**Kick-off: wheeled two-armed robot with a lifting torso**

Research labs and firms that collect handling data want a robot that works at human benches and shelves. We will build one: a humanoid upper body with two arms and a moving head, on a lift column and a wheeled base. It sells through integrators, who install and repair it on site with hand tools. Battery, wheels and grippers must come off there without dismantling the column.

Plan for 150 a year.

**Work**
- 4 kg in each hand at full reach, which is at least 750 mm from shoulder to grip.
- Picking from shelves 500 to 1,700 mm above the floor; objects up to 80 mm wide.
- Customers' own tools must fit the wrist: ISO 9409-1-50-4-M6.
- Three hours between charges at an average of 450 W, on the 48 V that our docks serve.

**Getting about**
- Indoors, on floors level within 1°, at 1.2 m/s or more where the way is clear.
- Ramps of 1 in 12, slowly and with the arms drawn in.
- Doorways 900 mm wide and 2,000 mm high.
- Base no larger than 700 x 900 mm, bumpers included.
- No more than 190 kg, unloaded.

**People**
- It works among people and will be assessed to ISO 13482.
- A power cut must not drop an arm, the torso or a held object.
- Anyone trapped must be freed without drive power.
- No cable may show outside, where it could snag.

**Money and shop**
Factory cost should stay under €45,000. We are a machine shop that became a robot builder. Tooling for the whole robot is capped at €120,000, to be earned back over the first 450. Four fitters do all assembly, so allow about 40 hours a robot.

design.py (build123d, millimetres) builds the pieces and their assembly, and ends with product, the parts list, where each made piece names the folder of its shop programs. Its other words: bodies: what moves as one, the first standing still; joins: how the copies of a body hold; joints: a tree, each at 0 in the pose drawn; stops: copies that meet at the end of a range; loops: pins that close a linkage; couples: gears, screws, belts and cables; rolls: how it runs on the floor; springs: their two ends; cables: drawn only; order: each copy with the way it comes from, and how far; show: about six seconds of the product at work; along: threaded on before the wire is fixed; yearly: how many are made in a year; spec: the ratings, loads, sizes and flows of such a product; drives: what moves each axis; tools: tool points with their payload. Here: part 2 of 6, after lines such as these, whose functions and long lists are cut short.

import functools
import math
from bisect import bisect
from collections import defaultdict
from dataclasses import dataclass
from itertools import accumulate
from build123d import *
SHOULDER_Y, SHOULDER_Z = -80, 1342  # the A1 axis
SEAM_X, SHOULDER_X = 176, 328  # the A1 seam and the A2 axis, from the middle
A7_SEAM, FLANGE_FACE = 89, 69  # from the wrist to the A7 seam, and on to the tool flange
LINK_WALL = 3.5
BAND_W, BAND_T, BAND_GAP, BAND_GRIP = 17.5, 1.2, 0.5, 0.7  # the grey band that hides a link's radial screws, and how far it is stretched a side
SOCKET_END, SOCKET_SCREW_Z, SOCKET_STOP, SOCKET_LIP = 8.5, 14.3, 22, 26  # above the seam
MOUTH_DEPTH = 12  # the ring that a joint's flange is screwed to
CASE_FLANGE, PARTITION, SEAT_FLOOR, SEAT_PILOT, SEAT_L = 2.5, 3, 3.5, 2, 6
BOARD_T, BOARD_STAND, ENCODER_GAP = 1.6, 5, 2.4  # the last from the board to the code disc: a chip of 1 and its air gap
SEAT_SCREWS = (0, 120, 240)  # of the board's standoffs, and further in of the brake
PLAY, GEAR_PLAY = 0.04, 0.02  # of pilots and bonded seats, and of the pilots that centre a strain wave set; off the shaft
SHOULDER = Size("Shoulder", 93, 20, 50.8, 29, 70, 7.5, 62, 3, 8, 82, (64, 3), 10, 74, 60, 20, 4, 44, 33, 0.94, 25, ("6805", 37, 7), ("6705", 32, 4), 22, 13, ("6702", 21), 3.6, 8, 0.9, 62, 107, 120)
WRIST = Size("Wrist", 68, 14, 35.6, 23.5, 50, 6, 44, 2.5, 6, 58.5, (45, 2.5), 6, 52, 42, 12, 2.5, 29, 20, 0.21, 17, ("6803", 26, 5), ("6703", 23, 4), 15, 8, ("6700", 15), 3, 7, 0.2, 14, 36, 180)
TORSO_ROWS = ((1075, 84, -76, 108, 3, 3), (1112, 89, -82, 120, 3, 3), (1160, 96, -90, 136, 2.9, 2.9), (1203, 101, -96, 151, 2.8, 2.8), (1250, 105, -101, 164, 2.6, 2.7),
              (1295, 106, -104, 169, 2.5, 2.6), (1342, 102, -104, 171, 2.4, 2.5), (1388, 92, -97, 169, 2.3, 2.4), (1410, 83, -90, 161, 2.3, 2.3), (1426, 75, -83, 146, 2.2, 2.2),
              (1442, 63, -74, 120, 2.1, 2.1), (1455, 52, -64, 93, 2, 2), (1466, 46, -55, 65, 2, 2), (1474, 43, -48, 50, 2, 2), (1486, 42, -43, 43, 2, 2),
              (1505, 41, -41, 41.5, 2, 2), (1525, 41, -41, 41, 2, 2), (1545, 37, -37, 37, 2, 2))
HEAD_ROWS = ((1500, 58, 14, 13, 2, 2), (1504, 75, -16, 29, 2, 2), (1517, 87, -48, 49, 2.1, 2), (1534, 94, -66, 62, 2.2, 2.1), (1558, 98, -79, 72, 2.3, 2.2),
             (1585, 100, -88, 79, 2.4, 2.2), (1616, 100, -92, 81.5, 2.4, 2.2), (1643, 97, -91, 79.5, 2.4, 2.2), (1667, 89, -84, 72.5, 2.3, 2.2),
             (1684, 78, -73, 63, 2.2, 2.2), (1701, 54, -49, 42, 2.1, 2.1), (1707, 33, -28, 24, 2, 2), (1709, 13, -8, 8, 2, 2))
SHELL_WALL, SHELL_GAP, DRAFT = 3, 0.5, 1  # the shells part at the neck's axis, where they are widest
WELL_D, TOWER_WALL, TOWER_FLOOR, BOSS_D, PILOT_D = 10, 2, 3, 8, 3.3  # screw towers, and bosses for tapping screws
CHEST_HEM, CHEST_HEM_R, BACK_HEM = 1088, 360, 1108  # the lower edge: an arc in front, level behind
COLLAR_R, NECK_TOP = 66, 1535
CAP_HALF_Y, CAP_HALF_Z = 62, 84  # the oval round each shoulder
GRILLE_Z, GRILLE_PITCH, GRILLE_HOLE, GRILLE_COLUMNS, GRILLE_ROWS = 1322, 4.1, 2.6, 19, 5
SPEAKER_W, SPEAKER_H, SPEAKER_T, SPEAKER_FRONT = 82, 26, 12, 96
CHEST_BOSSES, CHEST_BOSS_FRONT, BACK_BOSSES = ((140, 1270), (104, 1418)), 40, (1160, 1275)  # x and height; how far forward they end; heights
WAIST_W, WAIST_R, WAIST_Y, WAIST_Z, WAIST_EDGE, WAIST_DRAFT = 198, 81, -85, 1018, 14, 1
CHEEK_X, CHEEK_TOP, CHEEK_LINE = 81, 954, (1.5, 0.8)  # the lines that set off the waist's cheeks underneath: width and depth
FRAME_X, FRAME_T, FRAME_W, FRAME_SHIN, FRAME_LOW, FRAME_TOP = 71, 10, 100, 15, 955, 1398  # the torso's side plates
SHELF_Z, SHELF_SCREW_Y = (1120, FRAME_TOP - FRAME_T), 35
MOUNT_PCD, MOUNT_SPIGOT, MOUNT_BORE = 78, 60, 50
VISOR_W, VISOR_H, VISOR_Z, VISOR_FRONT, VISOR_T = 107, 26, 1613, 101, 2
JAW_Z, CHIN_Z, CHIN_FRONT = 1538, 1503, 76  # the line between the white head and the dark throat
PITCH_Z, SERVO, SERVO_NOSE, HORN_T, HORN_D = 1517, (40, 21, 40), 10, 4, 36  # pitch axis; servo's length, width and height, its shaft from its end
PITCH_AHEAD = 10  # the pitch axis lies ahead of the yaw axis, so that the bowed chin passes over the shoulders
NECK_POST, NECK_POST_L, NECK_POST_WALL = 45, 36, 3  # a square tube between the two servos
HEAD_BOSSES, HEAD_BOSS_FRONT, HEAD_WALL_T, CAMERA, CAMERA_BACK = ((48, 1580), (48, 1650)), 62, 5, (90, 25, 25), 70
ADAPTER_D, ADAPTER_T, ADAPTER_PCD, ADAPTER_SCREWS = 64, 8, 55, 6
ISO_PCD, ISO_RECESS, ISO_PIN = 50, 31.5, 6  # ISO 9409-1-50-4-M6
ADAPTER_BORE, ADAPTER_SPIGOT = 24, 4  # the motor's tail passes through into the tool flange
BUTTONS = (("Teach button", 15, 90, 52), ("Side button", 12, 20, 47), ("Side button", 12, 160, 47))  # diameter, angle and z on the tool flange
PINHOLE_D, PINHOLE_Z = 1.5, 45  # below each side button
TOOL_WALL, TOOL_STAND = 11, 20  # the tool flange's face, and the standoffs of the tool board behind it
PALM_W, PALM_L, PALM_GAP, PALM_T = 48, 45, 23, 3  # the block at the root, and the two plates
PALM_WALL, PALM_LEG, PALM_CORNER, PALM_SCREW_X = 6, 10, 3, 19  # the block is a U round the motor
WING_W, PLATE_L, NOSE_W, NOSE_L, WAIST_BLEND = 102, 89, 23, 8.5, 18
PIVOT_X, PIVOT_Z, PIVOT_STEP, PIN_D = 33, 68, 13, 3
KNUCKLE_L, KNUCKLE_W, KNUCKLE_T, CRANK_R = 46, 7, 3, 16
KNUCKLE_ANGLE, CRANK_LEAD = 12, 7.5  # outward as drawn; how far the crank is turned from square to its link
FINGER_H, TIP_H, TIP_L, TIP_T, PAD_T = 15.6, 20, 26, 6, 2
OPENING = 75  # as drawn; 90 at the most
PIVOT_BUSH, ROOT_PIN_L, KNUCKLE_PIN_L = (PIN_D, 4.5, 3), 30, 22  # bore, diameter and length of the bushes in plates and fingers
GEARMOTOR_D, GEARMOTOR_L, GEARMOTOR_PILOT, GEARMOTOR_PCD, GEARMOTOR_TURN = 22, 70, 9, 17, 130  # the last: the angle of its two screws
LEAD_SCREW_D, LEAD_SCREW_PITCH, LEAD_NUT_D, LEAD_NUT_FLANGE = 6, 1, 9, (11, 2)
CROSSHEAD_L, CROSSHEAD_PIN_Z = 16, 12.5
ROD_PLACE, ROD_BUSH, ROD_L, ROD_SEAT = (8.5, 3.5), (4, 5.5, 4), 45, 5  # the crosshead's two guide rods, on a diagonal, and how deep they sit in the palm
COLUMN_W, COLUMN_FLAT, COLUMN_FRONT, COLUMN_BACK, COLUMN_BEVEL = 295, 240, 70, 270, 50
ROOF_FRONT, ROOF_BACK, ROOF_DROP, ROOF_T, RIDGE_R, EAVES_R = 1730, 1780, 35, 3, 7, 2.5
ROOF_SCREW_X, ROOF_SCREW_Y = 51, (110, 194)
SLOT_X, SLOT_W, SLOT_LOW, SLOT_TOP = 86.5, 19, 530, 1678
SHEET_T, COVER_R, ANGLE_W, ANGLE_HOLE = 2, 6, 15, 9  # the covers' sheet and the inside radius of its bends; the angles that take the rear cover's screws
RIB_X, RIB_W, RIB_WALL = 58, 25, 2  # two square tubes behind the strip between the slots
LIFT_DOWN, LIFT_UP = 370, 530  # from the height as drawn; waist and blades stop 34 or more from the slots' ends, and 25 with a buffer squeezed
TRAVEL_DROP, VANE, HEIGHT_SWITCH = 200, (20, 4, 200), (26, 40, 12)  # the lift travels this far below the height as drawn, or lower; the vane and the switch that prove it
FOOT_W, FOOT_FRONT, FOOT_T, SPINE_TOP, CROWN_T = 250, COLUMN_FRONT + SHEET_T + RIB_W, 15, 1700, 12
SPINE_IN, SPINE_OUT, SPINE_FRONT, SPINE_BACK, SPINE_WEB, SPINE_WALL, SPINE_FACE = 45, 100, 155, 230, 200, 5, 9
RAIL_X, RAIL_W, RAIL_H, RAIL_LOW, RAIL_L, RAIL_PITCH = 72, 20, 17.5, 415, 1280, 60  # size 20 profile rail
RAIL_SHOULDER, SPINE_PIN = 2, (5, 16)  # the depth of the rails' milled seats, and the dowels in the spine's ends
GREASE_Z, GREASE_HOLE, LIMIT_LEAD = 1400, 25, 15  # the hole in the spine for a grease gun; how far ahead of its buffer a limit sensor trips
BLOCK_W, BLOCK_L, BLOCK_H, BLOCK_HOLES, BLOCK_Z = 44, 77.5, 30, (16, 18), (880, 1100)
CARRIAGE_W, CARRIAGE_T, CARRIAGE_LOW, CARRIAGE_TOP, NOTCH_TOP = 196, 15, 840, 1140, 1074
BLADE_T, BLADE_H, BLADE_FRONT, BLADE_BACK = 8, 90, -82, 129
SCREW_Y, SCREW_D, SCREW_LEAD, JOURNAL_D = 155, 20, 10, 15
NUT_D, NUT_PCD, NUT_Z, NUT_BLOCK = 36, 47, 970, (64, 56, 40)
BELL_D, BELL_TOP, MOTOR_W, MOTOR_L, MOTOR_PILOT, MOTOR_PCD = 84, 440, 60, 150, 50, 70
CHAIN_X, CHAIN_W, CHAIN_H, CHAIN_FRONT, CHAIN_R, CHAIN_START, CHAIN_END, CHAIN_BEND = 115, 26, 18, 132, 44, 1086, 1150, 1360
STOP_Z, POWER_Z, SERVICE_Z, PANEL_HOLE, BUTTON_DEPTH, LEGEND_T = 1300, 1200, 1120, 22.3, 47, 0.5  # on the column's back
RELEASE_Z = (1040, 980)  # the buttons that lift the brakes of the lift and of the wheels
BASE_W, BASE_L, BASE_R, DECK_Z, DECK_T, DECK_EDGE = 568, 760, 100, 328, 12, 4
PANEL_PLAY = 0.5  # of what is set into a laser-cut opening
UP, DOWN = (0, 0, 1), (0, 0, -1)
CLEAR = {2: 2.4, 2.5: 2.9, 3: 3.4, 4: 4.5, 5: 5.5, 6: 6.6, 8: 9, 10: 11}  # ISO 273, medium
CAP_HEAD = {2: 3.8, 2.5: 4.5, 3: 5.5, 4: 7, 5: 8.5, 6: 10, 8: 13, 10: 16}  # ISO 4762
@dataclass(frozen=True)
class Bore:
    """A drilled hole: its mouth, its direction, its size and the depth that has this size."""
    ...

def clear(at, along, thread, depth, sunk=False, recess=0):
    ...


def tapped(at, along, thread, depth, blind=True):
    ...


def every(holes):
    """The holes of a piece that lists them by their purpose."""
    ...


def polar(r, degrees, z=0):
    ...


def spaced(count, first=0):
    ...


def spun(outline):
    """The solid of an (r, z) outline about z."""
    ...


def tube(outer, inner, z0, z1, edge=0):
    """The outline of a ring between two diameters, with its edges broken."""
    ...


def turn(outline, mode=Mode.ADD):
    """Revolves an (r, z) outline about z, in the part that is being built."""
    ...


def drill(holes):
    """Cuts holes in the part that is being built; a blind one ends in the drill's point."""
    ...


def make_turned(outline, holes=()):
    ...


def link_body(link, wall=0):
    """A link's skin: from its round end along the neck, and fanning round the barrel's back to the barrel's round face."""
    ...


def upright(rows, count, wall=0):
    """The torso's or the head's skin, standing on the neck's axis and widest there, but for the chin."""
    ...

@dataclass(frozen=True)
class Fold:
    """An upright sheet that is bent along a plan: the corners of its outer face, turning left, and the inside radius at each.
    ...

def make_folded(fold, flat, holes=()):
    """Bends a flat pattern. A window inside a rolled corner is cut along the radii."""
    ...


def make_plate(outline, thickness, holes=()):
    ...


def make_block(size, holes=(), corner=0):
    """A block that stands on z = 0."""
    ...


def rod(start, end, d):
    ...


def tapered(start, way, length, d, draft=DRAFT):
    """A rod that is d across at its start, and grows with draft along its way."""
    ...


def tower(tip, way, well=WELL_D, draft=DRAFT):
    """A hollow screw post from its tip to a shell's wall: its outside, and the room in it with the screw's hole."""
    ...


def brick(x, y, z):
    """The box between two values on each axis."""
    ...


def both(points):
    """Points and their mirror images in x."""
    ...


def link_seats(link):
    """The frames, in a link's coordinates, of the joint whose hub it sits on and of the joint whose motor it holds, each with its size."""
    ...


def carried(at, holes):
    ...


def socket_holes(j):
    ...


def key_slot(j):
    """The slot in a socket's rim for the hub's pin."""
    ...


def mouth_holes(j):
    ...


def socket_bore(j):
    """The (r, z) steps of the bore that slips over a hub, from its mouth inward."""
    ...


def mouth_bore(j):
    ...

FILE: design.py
@functools.cache
def link_room(link):
    """The hollow of a link, less the thick rings at its two ends."""
    (socket, a), (mouth, b) = link_seats(link)
    return link_body(link, LINK_WALL).cut(socket * spun(tube(a.skin + 4, 0, SOCKET_END, SOCKET_LIP)), mouth * spun(tube(b.skin + 4, 0, -CASE_FLANGE - MOUTH_DEPTH, 2)))


def make_link(link):
    (socket, a), (mouth, b) = link_seats(link)
    with BuildPart() as casting:
        add(link_body(link))
        add(socket * spun(tube(a.skin - 2 * BAND_T, 0, SOCKET_END, BAND_GAP + BAND_W)))  # the seat of the band
        add(link_room(link), mode=Mode.SUBTRACT)
        add(socket * spun([(0, SOCKET_END), *socket_bore(a), (0, SOCKET_LIP)]), mode=Mode.SUBTRACT)
        add(mouth * spun([(0, -CASE_FLANGE), *mouth_bore(b), (0, -CASE_FLANGE - MOUTH_DEPTH)]), mode=Mode.SUBTRACT)
        add(socket * key_slot(a), mode=Mode.SUBTRACT)
        drill(carried(socket, socket_holes(a)) + carried(mouth, mouth_holes(b)))
    return casting.part


# ---------------------------------------------------------------- tool flange and gripper
TOOL_BOARD_Z = FLANGE_FACE - TOOL_WALL - TOOL_STAND - BOARD_T


def tool_flange_outline():
    j, nose, wall = WRIST, ADAPTER_D / 2 + 1, FLANGE_FACE - TOOL_WALL
    return [*socket_bore(j), (j.crown_d / 2 + 0.4, wall), (ISO_RECESS / 2 + 0.4, wall), (ISO_RECESS / 2, wall + 0.4),
            (ISO_RECESS / 2, FLANGE_FACE - 0.4), (ISO_RECESS / 2 + 0.4, FLANGE_FACE), (nose - 0.8, FLANGE_FACE), (nose, FLANGE_FACE - 0.8), (j.skin / 2, BAND_GAP + BAND_W + 2),
            (j.skin / 2, 2 * BAND_GAP + BAND_W + 0.5), (j.skin / 2 - BAND_T, 2 * BAND_GAP + BAND_W), (j.skin / 2 - BAND_T, SOCKET_END)]


def tool_flange_holes():
    """The face is that of ISO 9409-1-50-4-M6, with six more holes for the gripper's adapter, and three for the tool board's standoffs."""
    skin = WRIST.skin / 2 - 0.6
    return [*socket_holes(WRIST), *(tapped(polar(ADAPTER_PCD / 2, a, FLANGE_FACE), DOWN, 3, 7) for a in spaced(ADAPTER_SCREWS)),
            *(Bore(polar(ISO_PCD / 2, a, FLANGE_FACE), DOWN, 6, 6.5, "tap", True, spare=2) for a in spaced(4, 45)), Bore(polar(ISO_PCD / 2, 270, FLANGE_FACE), DOWN, ISO_PIN, 6, "ream", True),
            *(tapped(polar(WRIST.seat_pcd / 2, a, FLANGE_FACE), DOWN, 2.5, TOOL_WALL, False) for a in SEAT_SCREWS),
            *(Bore(polar(skin, a, z), polar(-1, a), d - 3, 6) for _, d, a, z in BUTTONS), *(Bore(polar(skin, a, PINHOLE_Z), polar(-1, a), PINHOLE_D, 2, blind=True) for a in (0, 180))]


def make_tool_flange():
    with BuildPart() as flange:
        turn(tool_flange_outline())
        add(key_slot(WRIST), mode=Mode.SUBTRACT)
        drill(tool_flange_holes())
    return flange.part


def adapter_outline():
    r, spigot, bore, low = ADAPTER_D / 2, (ISO_RECESS - PLAY) / 2, ADAPTER_BORE / 2, -ADAPTER_SPIGOT
    return [(bore, low + 0.5), (bore + 0.5, low), (spigot - 0.5, low), (spigot, low + 0.5), (spigot, 0), (r - 0.3, 0), (r, 0.3), (r, ADAPTER_T - 0.5), (r - 0.5, ADAPTER_T),
            (bore + 0.5, ADAPTER_T), (bore, ADAPTER_T - 0.5)]


def adapter_holes():
    return {"flange": [clear(polar(ADAPTER_PCD / 2, a, ADAPTER_T), DOWN, 3, ADAPTER_T, recess=4) for a in spaced(ADAPTER_SCREWS)],
            "palm": [clear((x, 0, 0), UP, 3, ADAPTER_T, recess=3.4) for x in (-19.5, 19.5)], "pin": [Bore(polar(ISO_PCD / 2, 270), UP, ISO_PIN + 0.1, 4.5, blind=True)]}


def make_gripper_adapter():
    return make_turned(adapter_outline(), every(adapter_holes()))


PALM_SCREWS, NOSE_SCREWS = both([(PALM_SCREW_X, 18), (PALM_SCREW_X, 36)]), both([(4, PLATE_L - NOSE_L / 2)])
PIVOTS = both([(PIVOT_X, PIVOT_Z), (PIVOT_X + PIVOT_STEP, PIVOT_Z)])
ROD_PLACES, GEARMOTOR_Z, NOSE_Z = [(side * ROD_PLACE[0], side * ROD_PLACE[1]) for side in (-1, 1)], PALM_L - PALM_WALL, PLATE_L - NOSE_L


def gearmotor_points(z):
    return [polar(GEARMOTOR_PCD / 2, a, z) for a in spaced(2, GEARMOTOR_TURN)]


def palm_outline():
    """Drawn flat, with y along the tool."""
    with BuildSketch() as palm:
        Rectangle(PALM_W, PALM_L, align=(Align.CENTER, Align.MIN))
        RectangleRounded(PALM_W - 2 * PALM_LEG, 2 * GEARMOTOR_Z, PALM_CORNER, mode=Mode.SUBTRACT)
    return palm.sketch


def palm_holes():
    return {"pilot": [Bore((0, 0, PALM_L), DOWN, GEARMOTOR_PILOT, PALM_WALL, "ream")], "motor": [clear(p, DOWN, 3, PALM_WALL, True) for p in gearmotor_points(PALM_L)],
            "rods": [Bore((x, y, PALM_L), DOWN, ROD_BUSH[0] - 0.02, PALM_WALL, "ream") for x, y in ROD_PLACES], "adapter": [tapped(h.at, UP, 3, 8) for h in adapter_holes()["palm"]],
            "plates": [tapped((x, PALM_GAP / 2, z), (0, -1, 0), 3, PALM_GAP, False) for x, z in PALM_SCREWS]}


def make_gripper_palm():
    with BuildPart() as palm:
        extrude(Plane.XZ * palm_outline(), amount=PALM_GAP / 2, both=True)
        drill(every(palm_holes()))
    return palm.part


def nose_holes():
    return [*(tapped((x, PALM_GAP / 2, NOSE_L / 2), (0, -1, 0), 3, PALM_GAP, False) for x, _ in NOSE_SCREWS),
            *(Bore((x, y, 0), UP, ROD_BUSH[0] + 0.02, PALM_L - ROD_SEAT + ROD_L - NOSE_Z + 0.5, "ream", True) for x, y in ROD_PLACES)]


def make_gripper_nose():
    return make_block((NOSE_W, PALM_GAP, NOSE_L), nose_holes())


def gripper_plate_outline():
    """Drawn flat, with y along the tool."""
    half = [(PALM_W / 2, 0), (PALM_W / 2, PIVOT_Z - 14), (WING_W / 2, PIVOT_Z - 5), (WING_W / 2, PIVOT_Z + 7), (NOSE_W / 2 + 6, PLATE_L - 4), (NOSE_W / 2, PLATE_L + 1)]
    with BuildSketch() as plate:
        Polygon(*half, *((-x, y) for x, y in half[::-1]), align=None)
        fillet(plate.vertices().filter_by_position(Axis.Y, PIVOT_Z - 6, PLATE_L), 4)
        fillet(plate.vertices().filter_by_position(Axis.Y, 1, PIVOT_Z - 13), WAIST_BLEND)
    return plate.sketch


def gripper_plate_holes():
    return [*(clear((x, z, PALM_T), DOWN, 3, PALM_T, True) for x, z in PALM_SCREWS + NOSE_SCREWS), *(Bore((x, z, PALM_T), DOWN, PIVOT_BUSH[1], PALM_T, "ream") for x, z in PIVOTS)]


def make_gripper_plate():
    return make_plate(gripper_plate_outline(), PALM_T, gripper_plate_holes())


def knuckle_outline(crank):
    """A finger link with its pivot at the origin, along y; the driven one has a slotted crank toward -x."""
    with BuildSketch() as link:
        with Locations((0, KNUCKLE_L / 2)):
            SlotCenterToCenter(KNUCKLE_L, KNUCKLE_W, rotation=90)
        if crank:
            slot = CRANK_R / math.cos(math.radians(31))
            with Locations(Rot(0, 0, 180 - CRANK_LEAD)):
                with Locations((slot / 2, 0)):
                    SlotCenterToCenter(slot, KNUCKLE_W + 1)
                with Locations(((slot + CRANK_R - 0.5) / 2, 0)):
                    SlotCenterToCenter(slot - CRANK_R + 0.5, PIN_D + 0.2, mode=Mode.SUBTRACT)
    return link.sketch


def knuckle_holes():
    return [Bore((0, y, KNUCKLE_T), DOWN, PIN_D - 0.02, KNUCKLE_T, "ream") for y in (0, KNUCKLE_L)]


def make_knuckle(crank):
    return make_plate(knuckle_outline(crank), KNUCKLE_T, knuckle_holes())


PAD_X = OPENING / 2 - PIVOT_X - KNUCKLE_L * math.sin(math.radians(KNUCKLE_ANGLE))  # the pad's face from the finger's inner pin
TIP_START = 6
GRIP_Z = PIVOT_Z + KNUCKLE_L * math.cos(math.radians(KNUCKLE_ANGLE)) + (TIP_START + TIP_L) / 2


def finger_outline():
    """With its inner pin at the origin, and y along the tool. Its root swells round the inner bush, behind the pad's face."""
    face, root = PAD_X + PAD_T, -PIVOT_BUSH[1] / 2 - 2
    with BuildSketch() as finger:
        Polygon((root, -4.5), (PIVOT_STEP + 5.5, -4.5), (PIVOT_STEP + 5.5, 4.5), (face + TIP_T + 3, 4.5), (face + TIP_T, 11), (face + TIP_T, TIP_L), (face, TIP_L),
                (face, 5.5), (root, 2), align=None)
        fillet(finger.vertices().filter_by_position(Axis.Y, 4, 12).filter_by_position(Axis.X, face + 1, PIVOT_STEP), 3.5)
    return finger.sketch


def finger_holes():
    return [Bore((x, 0, FINGER_H / 2), DOWN, PIVOT_BUSH[1], FINGER_H, "ream") for x in (0, PIVOT_STEP)]


def make_finger():
    with BuildPart() as finger:
        extrude(finger_outline(), amount=TIP_H / 2, both=True)
        add([brick((-10, 30), (-10, TIP_START), z) for z in ((FINGER_H / 2, TIP_H), (-TIP_H, -FINGER_H / 2))], mode=Mode.SUBTRACT)
        drill(finger_holes())
    return finger.part


def pad_outline():
    with BuildSketch() as pad:
        RectangleRounded(TIP_L - TIP_START, TIP_H, 1.5)
    return pad.sketch


def make_finger_pad():
    return make_plate(pad_outline(), PAD_T)


CROSSHEAD = (2 * (PIVOT_X - CRANK_R) + 7, FINGER_H, CROSSHEAD_L)
CROSSHEAD_Z = PIVOT_Z + CRANK_R * math.tan(math.radians(KNUCKLE_ANGLE + CRANK_LEAD))
CROSSHEAD_BACK, KNUCKLE_Z = CROSSHEAD_Z - CROSSHEAD_PIN_Z, FINGER_H / 2 + 0.3
GEARMOTOR_BACK = FLANGE_FACE + ADAPTER_T + GEARMOTOR_Z - GEARMOTOR_L  # in the tool flange


def crosshead_holes():
    """The nut's flange takes the gripping force. When one finger bears alone, the rods take its 10 N m through bushes 12 apart: 30 MPa on a bush, 370 in a rod."""
    return [Bore((0, 0, CROSSHEAD_L), DOWN, LEAD_NUT_D, CROSSHEAD_L, "ream", recess=LEAD_NUT_FLANGE), *(Bore((x, y, CROSSHEAD_L), DOWN, ROD_BUSH[1], CROSSHEAD_L, "ream") for x, y in ROD_PLACES),
            *(Bore((x, FINGER_H / 2, CROSSHEAD_PIN_Z), (0, -1, 0), PIN_D - 0.02, FINGER_H, "ream") for x, in both([(PIVOT_X - CRANK_R,)]))]


def make_crosshead():
    return make_block(CROSSHEAD, crosshead_holes())


def make_pin(d, length):
    return make_turned([(0, 0), (d / 2 - 0.3, 0), (d / 2, 0.4), (d / 2, length - 0.4), (d / 2 - 0.3, length), (0, length)])


def make_button(d):
    r = d / 2
    return make_turned([(0, -9), (r - 1.55, -9), (r - 1.55, 0), (r, 0), (r, 0.6), (r - 2, 1.2), (0, 1.2)])


def make_bush(bore, outside, length):
    """As it sits: a little larger than its seat, and running free on its pin."""
    return make_turned(tube(outside + 0.02, bore + 0.03, 0, length, 0.15))


def gearmotor_holes():
    return [tapped(p, DOWN, 3, 5) for p in gearmotor_points(0)]


def make_gearmotor_case():
    """Its face lies on z = 0. The thrust bearings take the first 11, the two planetary stages 26, the motor the rest."""
    r, pilot, bore = GEARMOTOR_D / 2, (GEARMOTOR_PILOT - PLAY) / 2, LEAD_SCREW_D / 2 + 0.03
    return make_turned([(0, -GEARMOTOR_L), (r - 0.5, -GEARMOTOR_L), (r, 0.5 - GEARMOTOR_L), (r, 0), (pilot, 0), (pilot, 1.7), (pilot - 0.3, 2), (bore, 2), (bore, -11), (0, -11)], gearmotor_holes())


def make_lead_nut():
    bore, seat, (flange, flange_t) = LEAD_SCREW_D / 2 + 0.05, LEAD_NUT_D / 2 + 0.015, LEAD_NUT_FLANGE
    return make_turned([(bore, 0), (seat - 0.3, 0), (seat, 0.5), (seat, CROSSHEAD_L - flange_t), (flange / 2 - 0.1, CROSSHEAD_L - flange_t), (flange / 2 - 0.1, CROSSHEAD_L), (bore, CROSSHEAD_L)])


# ---------------------------------------------------------------- torso: the frame
FRAME_OUT = FRAME_X + FRAME_T
BLADE_SCREWS = [(y, FRAME_LOW + z) for y in (BLADE_FRONT + 12, BLADE_FRONT + 40) for z in (20, BLADE_H - 15)]  # y and height
CONTROLLER, CONTROLLER_Z = (110, 76, 28), 1205
CONTROLLER_SCREWS = [(z, 0) for z in (-45, 45)]
TOE_Y, TOE_W, TOE_WAY = 5, 16, (0, *polar(1, 90 - WAIST_DRAFT)[:2])  # the toe of each side plate, on which the waist cover is screwed
TOE_Z = WAIST_Z - (WAIST_R - SHELL_WALL + (SHOULDER_Y + TOE_Y - WAIST_Y) * TOE_WAY[1]) / TOE_WAY[2]


def shoulder_frame(side):
    return Plane((side * SEAM_X, SHOULDER_Y, SHOULDER_Z), x_dir=DOWN, z_dir=(side, 0, 0)).location


def mount_outline():
    r, bore, foot, spigot = SHOULDER.skin / 2, SHOULDER.case_d / 2, FRAME_OUT - SEAM_X, MOUNT_SPIGOT / 2 - 0.1
    return [(bore + 0.4, -CASE_FLANGE), (bore, -CASE_FLANGE - 0.4), (bore, foot + 22), (MOUNT_BORE / 2, foot + 10), (MOUNT_BORE / 2, foot - 4), (spigot - 0.5, foot - 4), (spigot, foot - 3.5),
            (spigot, foot), (r - 0.5, foot), (r, foot + 0.5), (r, -CASE_FLANGE - 0.4), (r - 0.4, -CASE_FLANGE)]


def mount_holes():
    return [*mouth_holes(SHOULDER), *(tapped(polar(MOUNT_PCD / 2, a, FRAME_OUT - SEAM_X), UP, 4, 10) for a in spaced(8, 22.5))]


def make_shoulder_mount():
    return make_turned(mount_outline(), mount_holes())


def side_plate_outline():
    """Drawn flat: x is the product's y from the shoulder axis, y the height."""
    with BuildSketch() as plate:
        toe = [(TOE_Y + u, TOE_Z - u * TOE_WAY[1]) for u in (-TOE_W / 2, TOE_W / 2)]
        Polygon((-FRAME_SHIN, FRAME_LOW), *toe, (FRAME_W / 2, FRAME_LOW), (FRAME_W / 2, FRAME_TOP), (-FRAME_W / 2, FRAME_TOP), (-FRAME_W / 2, SHELF_Z[0] - 4), (-FRAME_SHIN, SHELF_Z[0] - 20), align=None)
        fillet(plate.vertices().filter_by_position(Axis.Y, FRAME_LOW + 1, SHELF_Z[0]), 5)
        with Locations((0, SHOULDER_Z)):
            Circle(MOUNT_SPIGOT / 2 + 0.1, mode=Mode.SUBTRACT)
        with Locations((0, CONTROLLER_Z)):
            RectangleRounded(50, 60, 12, mode=Mode.SUBTRACT)
    return plate.sketch


def side_plate_holes():
    def through(x, z, thread):
        return clear((x, z, FRAME_T), DOWN, thread, FRAME_T)
    return {"mount": [through(x, SHOULDER_Z + z, 4) for x, z, _ in (polar(MOUNT_PCD / 2, a) for a in spaced(8, 22.5))],
            "shelves": [through(y, z + FRAME_T / 2, 5) for z in SHELF_Z for y in (-SHELF_SCREW_Y, SHELF_SCREW_Y)],
            "controller": [through(y, CONTROLLER_Z + z, 4) for z, y in CONTROLLER_SCREWS],
            "blade": [tapped((y - SHOULDER_Y, z, FRAME_T), DOWN, 6, FRAME_T, False) for y, z in BLADE_SCREWS],
            "covers": [*(tapped((FRAME_W / 2, z, FRAME_T / 2), (-1, 0, 0), 4, 10) for z in BACK_BOSSES), tapped((TOE_Y, TOE_Z, FRAME_T / 2), (*TOE_WAY[1:], 0), 4, 10)]}


def make_side_plate():
    return make_plate(side_plate_outline(), FRAME_T, every(side_plate_holes()))


NECK_BOSS_X, HUB_BOX, HUB_BOX_Y, HUB_BOX_SCREWS = 52, (70, 40, 18), -22, both([(27, 0)])
HEAD_SUPPLY, HEAD_SUPPLY_AT, HEAD_SUPPLY_SCREWS = (52, 36, 16), (-15, 25), both([(18, 0)])
WAIST_SOCKET, WAIST_SOCKET_AT, WAIST_SOCKET_SCREWS, WAIST_PLUG_H = (36, 16, 16), (35, 28), both([(23.5, 0)]), 16  # in the lower shelf; the harness is plugged in from below
YAW_SCREWS = [(0, 0), (0, SERVO[0] - 2 * SERVO_NOSE)]


def shelf_outline(top):
    with BuildSketch() as shelf:
        Rectangle(2 * FRAME_X, FRAME_W)
        if top:
            with Locations((0, -30)):
                SlotOverall(40, 22, mode=Mode.SUBTRACT)  # for cables
        else:
            with Locations(WAIST_SOCKET_AT):
                RectangleRounded(WAIST_SOCKET[0] + PANEL_PLAY, WAIST_SOCKET[1] + PANEL_PLAY, 3, mode=Mode.SUBTRACT)
    return shelf.sketch


def shelf_holes(top):
    ends = [tapped((side * FRAME_X, y, FRAME_T / 2), (-side, 0, 0), 5, 12) for side in (-1, 1) for y in (-SHELF_SCREW_Y, SHELF_SCREW_Y)]
    if top:
        return {"ends": ends, "servo": [clear((x, y, 0), UP, 3, FRAME_T) for x, y in YAW_SCREWS], "neck": [clear((x, 0, 0), UP, 4, FRAME_T) for x, in both([(NECK_BOSS_X,)])]}
    return {"ends": ends, "hub": [clear((x, y + HUB_BOX_Y, 0), UP, 3, FRAME_T) for x, y in HUB_BOX_SCREWS],
            "supply": [clear((x + HEAD_SUPPLY_AT[0], y + HEAD_SUPPLY_AT[1], 0), UP, 3, FRAME_T) for x, y in HEAD_SUPPLY_SCREWS],
            "socket": [tapped((x + WAIST_SOCKET_AT[0], y + WAIST_SOCKET_AT[1], 0), UP, 3, FRAME_T, False) for x, y in WAIST_SOCKET_SCREWS]}


def make_shelf(top):
    return make_plate(shelf_outline(top), FRAME_T, every(shelf_holes(top)))


def waist_socket_holes():
    return [clear((x, y, -2), UP, 3, 2) for x, y in WAIST_SOCKET_SCREWS]


def make_waist_socket():
    """Its flange lies under z = 0; its mouth takes the plug one way round only."""
    with BuildPart() as socket:
        with BuildSketch():
            RectangleRounded(*WAIST_SOCKET[:2], 3)
        extrude(amount=WAIST_SOCKET[2])
        with BuildSketch():
            RectangleRounded(WAIST_SOCKET[0] + 18, WAIST_SOCKET[1], 3)
        extrude(amount=-2)
        with BuildSketch(Plane.XY.offset(-2)):
            Trapezoid(WAIST_SOCKET[0] - 3.8, WAIST_SOCKET[1] - 3.8, 80)
        extrude(amount=9, mode=Mode.SUBTRACT)
        drill(waist_socket_holes())
    return socket.part


def make_waist_plug():
    """It is thin enough to pass the column's slot."""
    with BuildPart() as plug:
        with BuildSketch(Plane.XY.offset(-2)):
            RectangleRounded(*WAIST_SOCKET[:2], 3)
        extrude(amount=-WAIST_PLUG_H)
        with BuildSketch(Plane.XY.offset(-2)):
            Trapezoid(WAIST_SOCKET[0] - 4, WAIST_SOCKET[1] - 4, 80)
        extrude(amount=8.5)
    return plug.part


# ---------------------------------------------------------------- torso: the shells, drawn where they lie in the product
SLOPE = math.tan(math.radians(DRAFT))


def torso_skin(wall=0):
    return upright(TORSO_ROWS, 40, wall)


def cap_oval(side, play):
    with BuildSketch(Plane((side * 120, SHOULDER_Y, SHOULDER_Z), x_dir=(0, 1, 0), z_dir=(side, 0, 0))) as oval:
        Ellipse(CAP_HALF_Y + play, CAP_HALF_Z + play)
    return Solid.extrude(oval.sketch.face(), (side * 70, 0, 0))


def chest_openings():
    return [cap_oval(-1, SHELL_GAP), cap_oval(1, SHELL_GAP), rod((0, SHOULDER_Y, 1425), (0, SHOULDER_Y, 1600), 2 * COLLAR_R + SHELL_GAP)]


def bosses(places, forward):
    """Bosses on a front shell's inside, cored down to its wall."""
    tips = [(x, SHOULDER_Y - forward, z) for x, z in both(places)]
    return [tapered(tip, (0, -1, 0), 42, BOSS_D, 0.5) - tapered(tip, (0, -1, 0), 42, PILOT_D + 0.1, -0.5) for tip in tips]

def behind(floor):
    """The room behind the neck's axis and over a height that falls off by the draft."""
    with BuildSketch(Plane.YZ.offset(-200)) as side:
        Polygon((SHOULDER_Y, floor), (SHOULDER_Y + 150, floor - 150 * SLOPE), (SHOULDER_Y + 150, 1720), (SHOULDER_Y, 1720), align=None)
    return Solid.extrude(side.sketch.face(), (400, 0, 0))


def speaker_box(grow, start, length, draft):
    with BuildSketch(Plane((0, SHOULDER_Y - start, GRILLE_Z), x_dir=(1, 0, 0), z_dir=(0, -1, 0))) as plan:
        RectangleRounded(SPEAKER_W + 2 * grow, SPEAKER_H + 2 * grow, 2 + grow)
    return Solid.extrude_taper(plan.sketch.face(), (0, -length, 0), draft)


def make_chest_shell():
    posts, columns, rows = bosses(CHEST_BOSSES, CHEST_BOSS_FRONT), GRILLE_COLUMNS // 2, GRILLE_ROWS // 2
    speaker_frame = speaker_box(1.6, SPEAKER_FRONT - 6, 20, -DRAFT).cut(speaker_box(0.12, SPEAKER_FRONT - 7, 7, DRAFT), speaker_box(-0.8, SPEAKER_FRONT - 1, 20, DRAFT))
    with BuildPart() as chest:
        add(torso_skin())
        add(tapered((0, SHOULDER_Y, CHEST_HEM + 85 * SLOPE + CHEST_HEM_R), (0, -1, 0), 120, 2 * CHEST_HEM_R), mode=Mode.INTERSECT)
        add(torso_skin(SHELL_WALL).cut(*posts, speaker_frame), mode=Mode.SUBTRACT)
        add(chest_openings(), mode=Mode.SUBTRACT)
        add([tapered((i * GRILLE_PITCH, SHOULDER_Y - SPEAKER_FRONT - 1, GRILLE_Z + k * GRILLE_PITCH), (0, -1, 0), 12, GRILLE_HOLE + 0.15, -0.5)
             for i in range(-columns, columns + 1) for k in range(-rows, rows + 1) if abs(i) < columns or abs(k) < rows], mode=Mode.SUBTRACT)
    return chest.part


BACK_TIPS = both([(FRAME_X + FRAME_T / 2, SHOULDER_Y + FRAME_W / 2, z) for z in BACK_BOSSES])
CHEST_TIPS = both([(x, SHOULDER_Y - CHEST_BOSS_FRONT, z) for x, z in CHEST_BOSSES])
SKULL_TIPS = both([(x, SHOULDER_Y + HEAD_WALL_T / 2, z) for x, z in HEAD_BOSSES])


def back_towers():
    return zip(*(tower(tip, (0, 1, 0)) for tip in BACK_TIPS + CHEST_TIPS))


def make_back_shell():
    """With the lift at its top, a driver reaches the chest's four screws over the column, and the chest comes off forward."""
    posts, wells = back_towers()
    with BuildPart() as back:
        add(torso_skin() & behind(BACK_HEM).fuse(*posts))
        add(torso_skin(SHELL_WALL).cut(*posts), mode=Mode.SUBTRACT)
        add([*(opening - (torso_skin(SHELL_WALL) & Compound(posts)) for opening in chest_openings()[:2]), chest_openings()[2], *wells], mode=Mode.SUBTRACT)
    return back.part


def make_shoulder_cap(side):
    def sleeve(d):
        return rod((side * 146, SHOULDER_Y, SHOULDER_Z), (side * 200, SHOULDER_Y, SHOULDER_Z), d)
    with BuildPart() as cap:
        add(torso_skin() & cap_oval(side, 0))
        add(torso_skin(SHELL_WALL) - sleeve(SHOULDER.skin + 5), mode=Mode.SUBTRACT)
        add(Pos(-side, 0, 0) * sleeve(SHOULDER.skin + 0.3), mode=Mode.SUBTRACT)
    return cap.part


def make_neck_shell():
    posts = [(x, SHOULDER_Y) for x, in both([(NECK_BOSS_X,)])]
    with BuildPart() as neck:
        add(torso_skin() & rod((0, SHOULDER_Y, FRAME_TOP), (0, SHOULDER_Y, NECK_TOP), 2 * COLLAR_R))
        add(torso_skin(SHELL_WALL).cut(*(rod((x, y, FRAME_TOP - 1), (x, y, 1490), 10) for x, y in posts)), mode=Mode.SUBTRACT)
        add([rod((x, y, FRAME_TOP - 1), (x, y, FRAME_TOP + 14), PILOT_D) for x, y in posts], mode=Mode.SUBTRACT)
        add([rod((-50, PITCH_Y + y, PITCH_Z), (50, PITCH_Y + y, PITCH_Z), 7) for y in LEG_SCREWS], mode=Mode.SUBTRACT)  # for the driver
    return neck.part


def waist_body(inside=0):
    """It opens toward the column, with draft on all four sides."""
    r, back, half, slope = WAIST_R - inside, COLUMN_FRONT - 4 + inside, WAIST_W / 2 - inside, math.tan(math.radians(WAIST_DRAFT))
    y, z, _ = polar(r, 90 + WAIST_DRAFT)
    rear = z + (back - WAIST_Y - y) * slope
    with BuildPart() as body:
        with BuildSketch(Plane.YZ.offset(-WAIST_W)):
            with BuildLine(Pos(WAIST_Y, WAIST_Z)):
                ThreePointArc((y, z), (-r, 0), (y, -z))
                Polyline((y, -z), (back - WAIST_Y, -rear), (back - WAIST_Y, rear), (y, z))
            make_face()
        extrude(amount=2 * WAIST_W, dir=(1, 0, 0))
        with BuildSketch(Plane.XY.offset(WAIST_Z)):
            Polygon(*((side * (half + v * slope), WAIST_Y + v) for side, v in ((-1, -90), (1, -90), (1, 200), (-1, 200))), align=None)
        extrude(amount=100, both=True, mode=Mode.INTERSECT)
        fillet([e for e in body.edges() if abs(e.center().X) > 90 and e.center().Y < back - 1], WAIST_EDGE - inside)
    return body.part


def cheek_lines():
    width, depth = CHEEK_LINE
    return [brick((x - width / 2, x + width / 2), (WAIST_Y - WAIST_R, COLUMN_FRONT - 4), (WAIST_Z - WAIST_R - 10, CHEEK_TOP)) - waist_body(depth) for x in (-CHEEK_X, CHEEK_X)]


def waist_holes():
    return [clear((x, SHOULDER_Y + TOE_Y, TOE_Z - SHELL_WALL), TOE_WAY, 4, SHELL_WALL) for x, in both([(FRAME_X + FRAME_T / 2,)])]


def make_waist_cover(holes=True):
    """The frame's plates pass through slots in its top; the left one is widened for the harness."""
    start = SHOULDER_Y - FRAME_SHIN - 1
    with BuildPart() as waist:
        add(waist_body())
        add(waist_body(SHELL_WALL), mode=Mode.SUBTRACT)
        add(cheek_lines(), mode=Mode.SUBTRACT)
        with BuildSketch(Plane.XY.offset(WAIST_Z + 50)):
            for a, b, y in ((-FRAME_OUT - 1, 1 - FRAME_X, start), (FRAME_X - 1, FRAME_OUT + 1, start), (17, FRAME_X, SHOULDER_Y + 20)):
                Polygon((a, y), (b, y), (b + 170 * SLOPE, y + 170), (a - 170 * SLOPE, y + 170), align=None)
        extrude(amount=50, mode=Mode.SUBTRACT)
        if holes:
            drill(waist_holes())
    return waist.part


# ---------------------------------------------------------------- neck and head
HORN_Z = FRAME_TOP + SERVO[2] + HORN_T
PITCH_Y, PITCH_SERVO_Z = SHOULDER_Y - PITCH_AHEAD, HORN_Z + NECK_POST
HORN_SCREWS, PITCH_SCREWS, LEG_SCREWS = [polar(14, a)[:2] for a in (45, 135)], both([(12, 0)]), (-7, 7)  # the horn's two lie behind the pitch servo
LEG_X, LEG_T, LEG_R, CAMERA_SCREWS = SERVO[0] / 2 + HORN_T, 5, 11, both([(15, VISOR_Z)])
LEG_WAIST = (-2, 20)  # a leg's front edge where it passes the neck's rim, ahead of the pitch axis and above it


def yaw_case_holes():
    return [tapped((x, y, 0), UP, 3, 7) for x, y in YAW_SCREWS]


def make_yaw_servo_case():
    with BuildPart() as case:
        with BuildSketch():
            with Locations((0, SERVO[0] / 2 - SERVO_NOSE)):
                RectangleRounded(SERVO[1], SERVO[0], 2)
        extrude(amount=SERVO[2])
        drill([*yaw_case_holes(), Bore((0, 0, SERVO[2]), DOWN, 8.06, 10, blind=True)])
    return case.part


def yaw_horn_holes():
    return [tapped((x, y, SERVO[2] + HORN_T), DOWN, 3, HORN_T - 0.3, False) for x, y in HORN_SCREWS]


def make_yaw_servo_horn():
    top = SERVO[2]
    return make_turned([(0, top - 9), (4, top - 9), (4, top + 0.3), (HORN_D / 2, top + 0.3), (HORN_D / 2, top + HORN_T), (0, top + HORN_T)], yaw_horn_holes())


def pitch_case_holes():
    return [tapped((x, y, PITCH_SERVO_Z - PITCH_Z), UP, 3, 7) for x, y in PITCH_SCREWS]


def make_pitch_servo_case():
    """About its shaft, which lies along x."""
    with BuildPart() as case:
        with BuildSketch(Plane.XY.offset(PITCH_SERVO_Z - PITCH_Z)):
            RectangleRounded(SERVO[0], SERVO[1], 2)
        extrude(amount=SERVO[2])
        drill([*pitch_case_holes(), Bore((-SERVO[0] / 2, 0, 0), (1, 0, 0), 8.06, SERVO[0])])
    return case.part


def pitch_horn_holes():
    return [tapped((side * LEG_X, y, 0), (-side, 0, 0), 3, HORN_T - 0.3, False) for side in (-1, 1) for y in LEG_SCREWS]


def make_pitch_servo_horn():
    with BuildPart() as horn:
        add([rod((-LEG_X, 0, 0), (LEG_X, 0, 0), 8), *(rod((side * (SERVO[0] / 2 + 0.3), 0, 0), (side * LEG_X, 0, 0), 20) for side in (-1, 1))])
        drill(pitch_horn_holes())
    return horn.part


def neck_post_holes():
    """Each wall has the screws' holes for one servo, and the driver's holes for the other."""
    return {"horn": [clear((x, y, 0), UP, 3, NECK_POST_WALL) for x, y in HORN_SCREWS], "servo": [clear((x, y - PITCH_AHEAD, NECK_POST), DOWN, 3, NECK_POST_WALL) for x, y in PITCH_SCREWS],
            "driver": [*(Bore((x, y, NECK_POST), DOWN, 6.5, NECK_POST_WALL) for x, y in HORN_SCREWS), *(Bore((x, y - PITCH_AHEAD, 0), UP, 6.5, NECK_POST_WALL) for x, y in PITCH_SCREWS)]}


def make_neck_post():
    with BuildPart() as post:
        with BuildSketch(Plane.YZ):
            with Locations((0, NECK_POST / 2)):
                Rectangle(NECK_POST, NECK_POST)
                Rectangle(NECK_POST - 2 * NECK_POST_WALL, NECK_POST - 2 * NECK_POST_WALL, mode=Mode.SUBTRACT)
        extrude(amount=NECK_POST_L / 2, both=True)
        drill(every(neck_post_holes()))
    return post.part


def head_frame_holes():
    return {"legs": [clear((side * (LEG_X + LEG_T), PITCH_Y + y, PITCH_Z), (-side, 0, 0), 3, LEG_T) for side in (-1, 1) for y in LEG_SCREWS],
            "camera": [clear((x, SHOULDER_Y - CAMERA_BACK + 4, z), (0, -1, 0), 3, 4) for x, z in CAMERA_SCREWS],
            "shells": [clear(tip, (0, -1, 0), 4, HEAD_BOSS_FRONT + HEAD_WALL_T / 2) for tip in SKULL_TIPS]}


def make_head_frame():
    """Two legs on the pitch servo, a cross wall with posts for the shells and a plate for the camera."""
    (wide, low), (_, high), front, toe = *HEAD_BOSSES, SHOULDER_Y - CAMERA_BACK, polar(LEG_R, 150)
    with BuildPart() as frame:
        for x in (-LEG_X - LEG_T, LEG_X):
            with BuildSketch(Plane.YZ.offset(x)):
                Polygon((PITCH_Y + LEG_R, PITCH_Z), (SHOULDER_Y + LEG_R, low + 8), (SHOULDER_Y + LEG_R, VISOR_Z + 13), (front, VISOR_Z + 13), (front, VISOR_Z - 13), (SHOULDER_Y - LEG_R, low - 20),
                        (PITCH_Y - LEG_WAIST[0], PITCH_Z + LEG_WAIST[1]), (PITCH_Y + toe[0], PITCH_Z + toe[1]), align=None)
                with Locations((PITCH_Y, PITCH_Z)):
                    Circle(LEG_R)
            extrude(amount=LEG_T, dir=(1, 0, 0))
        add(brick((-wide - 8, wide + 8), (SHOULDER_Y - HEAD_WALL_T / 2, SHOULDER_Y + HEAD_WALL_T / 2), (low - 8, high + 8)))
        add([rod((x, SHOULDER_Y, z), (x, SHOULDER_Y - HEAD_BOSS_FRONT, z), BOSS_D + 1) for x, z in both(HEAD_BOSSES)])
        add(brick((-LEG_X - LEG_T, LEG_X + LEG_T), (front, front + 4), (VISOR_Z - 13, VISOR_Z + 13)))
        add([brick((-21, 21), (SHOULDER_Y - 5, SHOULDER_Y + 5), (low + 5, high - 10)), rod((0, front - 1, VISOR_Z), (0, front + 5, VISOR_Z), 12)], mode=Mode.SUBTRACT)
        drill(every(head_frame_holes()))
    return frame.part


def head_skin(wall=0):
    return upright(HEAD_ROWS, 28, wall)


def below_jaw():
    with BuildSketch(Plane.YZ.offset(-100)) as side:
        Polygon(*((SHOULDER_Y - forward, z) for forward, z in ((CHIN_FRONT + 30, CHIN_Z - 14), (CHIN_FRONT, CHIN_Z), (0, JAW_Z), (-120, JAW_Z - 120 * SLOPE), (-120, 1470), (CHIN_FRONT + 30, 1470))), align=None)
    return Solid.extrude(side.sketch.face(), (200, 0, 0))


def neck_room():
    """What the neck sweeps as the head nods and turns."""
    with BuildPart() as room:
        for z, length in ((1492, 156), (1522, 104), (1548, 90)):
            with BuildSketch(Plane((0, SHOULDER_Y, z))):
                Ellipse(44.5, length / 2)
        loft(ruled=True)
    return room.part


def visor_slot(forward, grow):
    with BuildSketch(Plane((0, SHOULDER_Y - forward, VISOR_Z), x_dir=(1, 0, 0), z_dir=(0, -1, 0))) as slot:
        SlotOverall(VISOR_W + 2 * grow, VISOR_H + 2 * grow)
    return slot.sketch.face()


def brow(wall=0):
    rows = ((62, 15), (80, 8), (93, 4.5), (VISOR_FRONT + 1, 2.5)) if not wall else ((62, 15 - wall), (80, 8 - wall), (VISOR_FRONT - VISOR_T - 1.6, 0.6))
    return Solid.make_loft([visor_slot(forward, grow).outer_wire() for forward, grow in rows])


def face_body():
    return head_skin().fuse(brow())


def visor_seat():
    return Solid.extrude_taper(visor_slot(VISOR_FRONT - VISOR_T, 0), (0, -10, 0), -DRAFT)


def make_face_shell():
    with BuildPart() as face:
        add(face_body())
        add(brick((-100, 100), (-300, SHOULDER_Y), (1480, 1720)), mode=Mode.INTERSECT)
        add(brow(SHELL_WALL), mode=Mode.SUBTRACT)
        add(head_skin(SHELL_WALL).cut(*bosses(HEAD_BOSSES, HEAD_BOSS_FRONT)), mode=Mode.SUBTRACT)
        add([visor_seat(), below_jaw()], mode=Mode.SUBTRACT)
        add(Solid.extrude_taper(visor_slot(VISOR_FRONT - 3 * VISOR_T, -1.9), (0, -3 * VISOR_T, 0), DRAFT), mode=Mode.SUBTRACT)
    return face.part


def skull_towers():
    return zip(*(tower(tip, (0, 1, 0), WELL_D - 1) for tip in SKULL_TIPS))


def make_skull_shell():
    posts, wells = skull_towers()
    with BuildPart() as skull:
        add(head_skin() & behind(JAW_Z))
        add(head_skin(SHELL_WALL).cut(*posts), mode=Mode.SUBTRACT)
        add(wells, mode=Mode.SUBTRACT)
    return skull.part


def make_throat_shell(front):
    with BuildPart() as throat:
        add(head_skin() & below_jaw())
        add(brick((-100, 100), (-300, SHOULDER_Y) if front else (SHOULDER_Y, 100), (1480, 1720)), mode=Mode.INTERSECT)
        add(head_skin(SHELL_WALL), mode=Mode.SUBTRACT)
        add(neck_room(), mode=Mode.SUBTRACT)
    return throat.part


def camera_holes():
    return [tapped((x, 0, 0), UP, 3, 6) for x, _ in CAMERA_SCREWS]


def make_depth_camera(size, holes=()):
    """It looks along z."""
    with BuildPart() as camera:
        with BuildSketch():
            SlotOverall(size[0], size[1])
        extrude(amount=size[2])
        with Locations(*((x, 0, size[2]) for x in (-32, -15, 18, 32))):
            Hole(min(size[1] / 4, 4), 1)
        if holes:
            drill(holes)
    return camera.part


# ---------------------------------------------------------------- column: covers and cap
DECK_TOP = DECK_Z + DECK_T
FOOT_TOP, FOOT_BACK = DECK_TOP + FOOT_T, COLUMN_BACK - SHEET_T
COVER_BACK, ANGLE_X = COLUMN_BACK - SHEET_T, COLUMN_W / 2 - SHEET_T
COVER = Fold(((-COLUMN_W / 2, COVER_BACK), (-COLUMN_W / 2, COLUMN_FRONT + COLUMN_BEVEL), (-COLUMN_FLAT / 2, COLUMN_FRONT), (COLUMN_FLAT / 2, COLUMN_FRONT),
              (COLUMN_W / 2, COLUMN_FRONT + COLUMN_BEVEL), (COLUMN_W / 2, COVER_BACK)), (COVER_R,) * 4)
ANGLE_Z, ANGLE_L, ANGLE_PITCH = 1025, 1330, 430  # an angle's middle, its length and its screws' pitch
ANGLE_SCREWS = [k * ANGLE_PITCH / 2 for k in (-3, -1, 1, 3)]
COVER_SCREWS = both([(ANGLE_X - ANGLE_HOLE, ANGLE_Z + z) for z in ANGLE_SCREWS])
REAR_SCREWS = both([(80, DECK_TOP + FOOT_T / 2), (80, SPINE_TOP + CROWN_T / 2)])
SERVICE_PANEL = (64, 30)


def roof(x, y):
    """The height of the column's top: it rises toward the back, and falls off at both sides."""
    return (ROOF_FRONT + (ROOF_BACK - ROOF_FRONT) * (y - COLUMN_FRONT) / (COLUMN_BACK - COLUMN_FRONT)
            - ROOF_DROP * max(abs(x) - COLUMN_FLAT / 2, 0) / (COLUMN_W / 2 - COLUMN_FLAT / 2))


def front_cover_flat():
    legs = COVER.layout[0]
    low = [min(roof(*COVER.path[k]), roof(p.X, p.Y), roof(q.X, q.Y)) - ROOF_T - 1 for k, (p, q) in enumerate(((a[0] + a[1] * a[2], b[0]) for a, b in zip(legs, legs[1:])), 1)]
    back = roof(*COVER.path[0]) - ROOF_T - 1
    top = [(s + t * length, z) for (_, _, length, s), pair in zip(legs, zip([back, *low], [*low, back])) for t, z in zip((0, 1), pair)]
    with BuildSketch() as flat:
        Polygon((0, DECK_TOP + 0.5), (COVER.length, DECK_TOP + 0.5), *top[::-1], align=None)
        with Locations(*((COVER.along(2, x, COLUMN_FRONT), (SLOT_LOW + SLOT_TOP) / 2) for x in (-SLOT_X, SLOT_X))):
            Rectangle(SLOT_W, SLOT_TOP - SLOT_LOW, mode=Mode.SUBTRACT)
    return flat.sketch


def make_front_cover():
    return make_folded(COVER, front_cover_flat())


RIB_Z, RIB_L = DECK_TOP + 1, SPINE_TOP + CROWN_T - DECK_TOP - 1


def make_cover_rib():
    """Its ends lie against the foot and the crown plate. The pair gives the strip 45 N/mm or more, so 350 N are needed to close the 8 in front of the carriage's screws."""
    with BuildPart() as rib:
        with BuildSketch():
            Rectangle(RIB_W, RIB_W)
            Rectangle(RIB_W - 2 * RIB_WALL, RIB_W - 2 * RIB_WALL, mode=Mode.SUBTRACT)
        extrude(amount=RIB_L)
    return rib.part


def cover_angle_holes():
    return [Bore((ANGLE_HOLE, 0, z), (0, 1, 0), 2.7, SHEET_T) for z in ANGLE_SCREWS]


def make_cover_angle():
    """One is bonded inside each rear edge of the front cover."""
    with BuildPart() as angle:
        with BuildSketch():
            Polygon((0, 0), (ANGLE_W, 0), (ANGLE_W, SHEET_T), (SHEET_T, SHEET_T), (SHEET_T, ANGLE_W), (0, ANGLE_W), align=None)
        extrude(amount=ANGLE_L / 2, both=True)
        drill(cover_angle_holes())
    return angle.part


def rear_cover_outline():
    """Drawn flat, with y as the height."""
    half = [(COLUMN_W / 2, DECK_TOP + 0.5), *((x, roof(x, COVER_BACK) - ROOF_T - 0.4) for x in (COLUMN_W / 2, COLUMN_FLAT / 2))]
    with BuildSketch() as cover:
        Polygon(*half, *((-x, z) for x, z in half[::-1]), align=None)
        with Locations(*COVER_SCREWS):
            Circle(2, mode=Mode.SUBTRACT)
        with Locations(*REAR_SCREWS):
            Circle(CLEAR[4] / 2, mode=Mode.SUBTRACT)
        with Locations(*((0, z) for z in (STOP_Z, POWER_Z, *RELEASE_Z))):
            Circle(PANEL_HOLE / 2, mode=Mode.SUBTRACT)
        with Locations((0, SERVICE_Z)):
            RectangleRounded(*SERVICE_PANEL, 2, mode=Mode.SUBTRACT)
    return cover.sketch


def make_rear_cover():
    return make_plate(rear_cover_outline(), SHEET_T)


ROOF_SCREWS = both([(ROOF_SCREW_X, y) for y in ROOF_SCREW_Y])
CROWN_TOP = SPINE_TOP + CROWN_T


def under_roof(drop=0):
    ends = [Wire.make_polygon([(-200, y, 1600), (200, y, 1600), *((x, y, roof(x, y) - drop) for x in (200, COLUMN_FLAT / 2, -COLUMN_FLAT / 2, -200))]) for y in (COLUMN_FRONT - 50, COLUMN_BACK + 50)]
    return Solid.make_loft(ends, True)


def roof_body():
    """The room under the cap's top face, with its two ridges and its front edge rounded."""
    y, z, rise = COLUMN_FRONT, ROOF_FRONT, roof(0, COLUMN_FRONT + 10) - ROOF_FRONT
    with BuildSketch(Plane.YZ.offset(-200)) as eaves:
        Polygon((y - 60, z - EAVES_R + 0.2), (y, z - EAVES_R + 0.2), (y, z), (y + 10, z + rise), (y + 10, z + 20), (y - 60, z + 20), align=None)
        fillet(eaves.vertices().sort_by_distance((-200, y, z))[0], EAVES_R)
    with BuildPart() as body:
        add(under_roof())
        fillet([e for e in body.edges() if abs(abs(e.center().X) - COLUMN_FLAT / 2) < 0.1], RIDGE_R)
        extrude(eaves.sketch, amount=400, dir=(1, 0, 0), mode=Mode.SUBTRACT)
    return body.part


def roof_towers():
    return zip(*(tower((x, y, CROWN_TOP), UP, CAP_HEAD[4] + 0.4, 0.6) for x, y in ROOF_SCREWS))


def make_column_cap():
    posts, wells = roof_towers()
    with BuildPart() as cap:
        with BuildSketch(Plane.XY.offset(1690)) as plan:
            Polygon((-COLUMN_W / 2, COLUMN_BACK), *COVER.path[1:5], (COLUMN_W / 2, COLUMN_BACK), align=None)
            fillet(plan.vertices().filter_by_position(Axis.Y, COLUMN_FRONT - 1, COVER_BACK), COVER_R + SHEET_T)
        extrude(amount=100)
        add(roof_body(), mode=Mode.INTERSECT)
        add([under_roof(ROOF_T).cut(*posts), *wells], mode=Mode.SUBTRACT)
    return cap.part


# ---------------------------------------------------------------- column: spine and lift
SPINE_L = SPINE_TOP - FOOT_TOP
SPINE_PORTS = both([(x, y) for x in (SPINE_IN + 8, SPINE_OUT - 8) for y in (SPINE_FRONT + 9, SPINE_BACK - 8)])
CROWN_PORTS = [p for p in SPINE_PORTS if abs(p[0]) > RAIL_X]
RAIL_HOLES = [10 + RAIL_PITCH * k for k in range(RAIL_L // RAIL_PITCH + 1)]
SPINE_PINS = both([(RAIL_X - 8, SPINE_FRONT + SPINE_FACE / 2)])
LIMIT_X, LIMIT_Z = 23, (NUT_Z - LIFT_DOWN + LIMIT_LEAD, NUT_Z + NUT_BLOCK[2] + LIFT_UP - LIMIT_LEAD)
FOOT_SCREWS = both([(112, y) for y in (122, 165, 205)] + [(72, 252)])
HARNESS, HARNESS_HOLE, LEAD_WAY = (108, 244), 22, 10
LIMIT = (24, 12, 17)  # its face lies 2 from the nut housing
VANE_Z, VANE_SCREWS = NUT_Z + (NUT_BLOCK[2] - VANE[2]) / 2, (NUT_Z + 22, NUT_Z + 33)
HEIGHT_Z = VANE_Z - TRAVEL_DROP  # the switch's face lies 3 from the vane, which covers it from the travel height down to the buffer
HEIGHT_SCREWS, HEIGHT_LEAD = both([(8, 12)]), 36
CARRIAGE_BACK = SPINE_FRONT - BLOCK_H
CARRIAGE_FRONT = CARRIAGE_BACK - CARRIAGE_T
EDGE_FRONT = CARRIAGE_FRONT - 6  # the carriage runs 38 behind the slots; a finger that reaches so far meets a contact edge first, which stops the lift within 9
WEB_WAYS = [*((LIMIT_X, z + 20) for z in LIMIT_Z), (-LIMIT_X, HEIGHT_Z + HEIGHT_LEAD)]
CHAIN_BACK = CHAIN_FRONT + 2 * CHAIN_R
CHAIN_SCREWS = (CHAIN_END - 30, CHAIN_END - 12)


def spine_section():
    """The extrusion's outline and its two voids; the voids' corners are filled for the end screws."""
    front = SPINE_FRONT - RAIL_SHOULDER
    half = [(SPINE_IN, SPINE_WEB), (SPINE_IN, front), (SPINE_OUT, front), (SPINE_OUT, SPINE_BACK), (SPINE_IN, SPINE_BACK), (SPINE_IN, SPINE_WEB + 6)]
    x0, x1, y0, y1, fill = SPINE_IN + SPINE_WALL, SPINE_OUT - SPINE_WALL, SPINE_FRONT + SPINE_FACE, SPINE_BACK - SPINE_WALL, 15
    void = [(x0 + fill - 3, y0), (x1 - fill + 3, y0), (x1, y0 + fill - 3), (x1, y1 - fill), (x1 - fill, y1), (x0 + fill, y1), (x0, y1 - fill), (x0, y0 + fill - 3)]
    return [*half, *((-x, y) for x, y in half[::-1])], [void, [(-x, y) for x, y in void[::-1]]]


def spine_holes():
    return {"rails": [tapped((x, SPINE_FRONT, RAIL_LOW + z - FOOT_TOP), (0, 1, 0), 5, SPINE_FACE, False) for x in (-RAIL_X, RAIL_X) for z in RAIL_HOLES],
            "switches": [tapped((x, SPINE_WEB, z - FOOT_TOP), (0, 1, 0), 3, 6, False) for z in LIMIT_Z for x in (LIMIT_X - 7, LIMIT_X + 7)],
            "height": [tapped((x - LIMIT_X, SPINE_WEB, HEIGHT_Z + z - FOOT_TOP), (0, 1, 0), 3, 6, False) for x, z in HEIGHT_SCREWS],
            "leads": [Bore((x, SPINE_WEB, z - FOOT_TOP), (0, 1, 0), LEAD_WAY, 6) for x, z in WEB_WAYS],
            "chain": [tapped((SPINE_OUT, CHAIN_BACK - 20, z - FOOT_TOP), (-1, 0, 0), 4, SPINE_WALL, False) for z in CHAIN_SCREWS],
            "grease": [Bore((0, SPINE_WEB, GREASE_Z - FOOT_TOP), (0, 1, 0), GREASE_HOLE, 6)],
            "pins": [Bore((x, y, z), way, SPINE_PIN[0] - 0.02, SPINE_PIN[1] / 2 + 0.5, "ream", True) for x, y in SPINE_PINS for z, way in ((0, UP), (SPINE_L, DOWN))],
            "ends": [*(tapped((x, y, 0), UP, 8, 22) for x, y in SPINE_PORTS), *(tapped((x, y, SPINE_L), DOWN, 8, 16) for x, y in CROWN_PORTS)]}


def make_spine():
    """Both rail seats, their shoulders and both ends are milled in one setting."""
    outline, voids = spine_section()
    with BuildPart() as spine:
        with BuildSketch():
            Polygon(*outline, align=None)
            for void in voids:
                Polygon(*void, align=None, mode=Mode.SUBTRACT)
        extrude(amount=SPINE_L)
        add([brick(sorted((side * (RAIL_X - RAIL_W / 2), side * (SPINE_OUT + 1))), (SPINE_FRONT - 5, SPINE_FRONT), (-1, SPINE_L + 1)) for side in (-1, 1)], mode=Mode.SUBTRACT)
        drill(every(spine_holes()))
    return spine.part


def foot_outline(top):
    """The foot, or the crown plate on top of the spine."""
    with BuildSketch() as plate:
        with Locations((0, (FOOT_FRONT + FOOT_BACK) / 2)):
            RectangleRounded(2 * SPINE_OUT + 16 if top else FOOT_W, FOOT_BACK - FOOT_FRONT, 12)
        if not top:
            with Locations(HARNESS, (0, HARNESS[1])):
                Circle(HARNESS_HOLE / 2, mode=Mode.SUBTRACT)
    return plate.sketch


def round_screw(pcd, z):
    return [(x, SCREW_Y + y, z) for x, y, _ in (polar(pcd / 2, a) for a in spaced(4, 45))]


def pin_holes(thickness):
    """The dowels bring the screw's two pilots in line with the rails."""
    return [Bore((x, y, 0), UP, SPINE_PIN[0] + 0.03, thickness, "ream") for x, y in SPINE_PINS]


def foot_holes():
    return {"pilot": [Bore((0, SCREW_Y, 0), UP, MOTOR_PILOT, FOOT_T, "ream")], "pins": pin_holes(FOOT_T), "spine": [clear((x, y, 0), UP, 8, FOOT_T, recess=8.5) for x, y in SPINE_PORTS],
            "motor": [clear(p, UP, 5, FOOT_T) for p in round_screw(MOTOR_PCD, 0)], "deck": [clear((x, y, FOOT_T), DOWN, 8, FOOT_T) for x, y in FOOT_SCREWS],
            "cover": [tapped((x, FOOT_BACK, FOOT_T / 2), (0, -1, 0), 4, 8) for x, _ in REAR_SCREWS[:2]]}
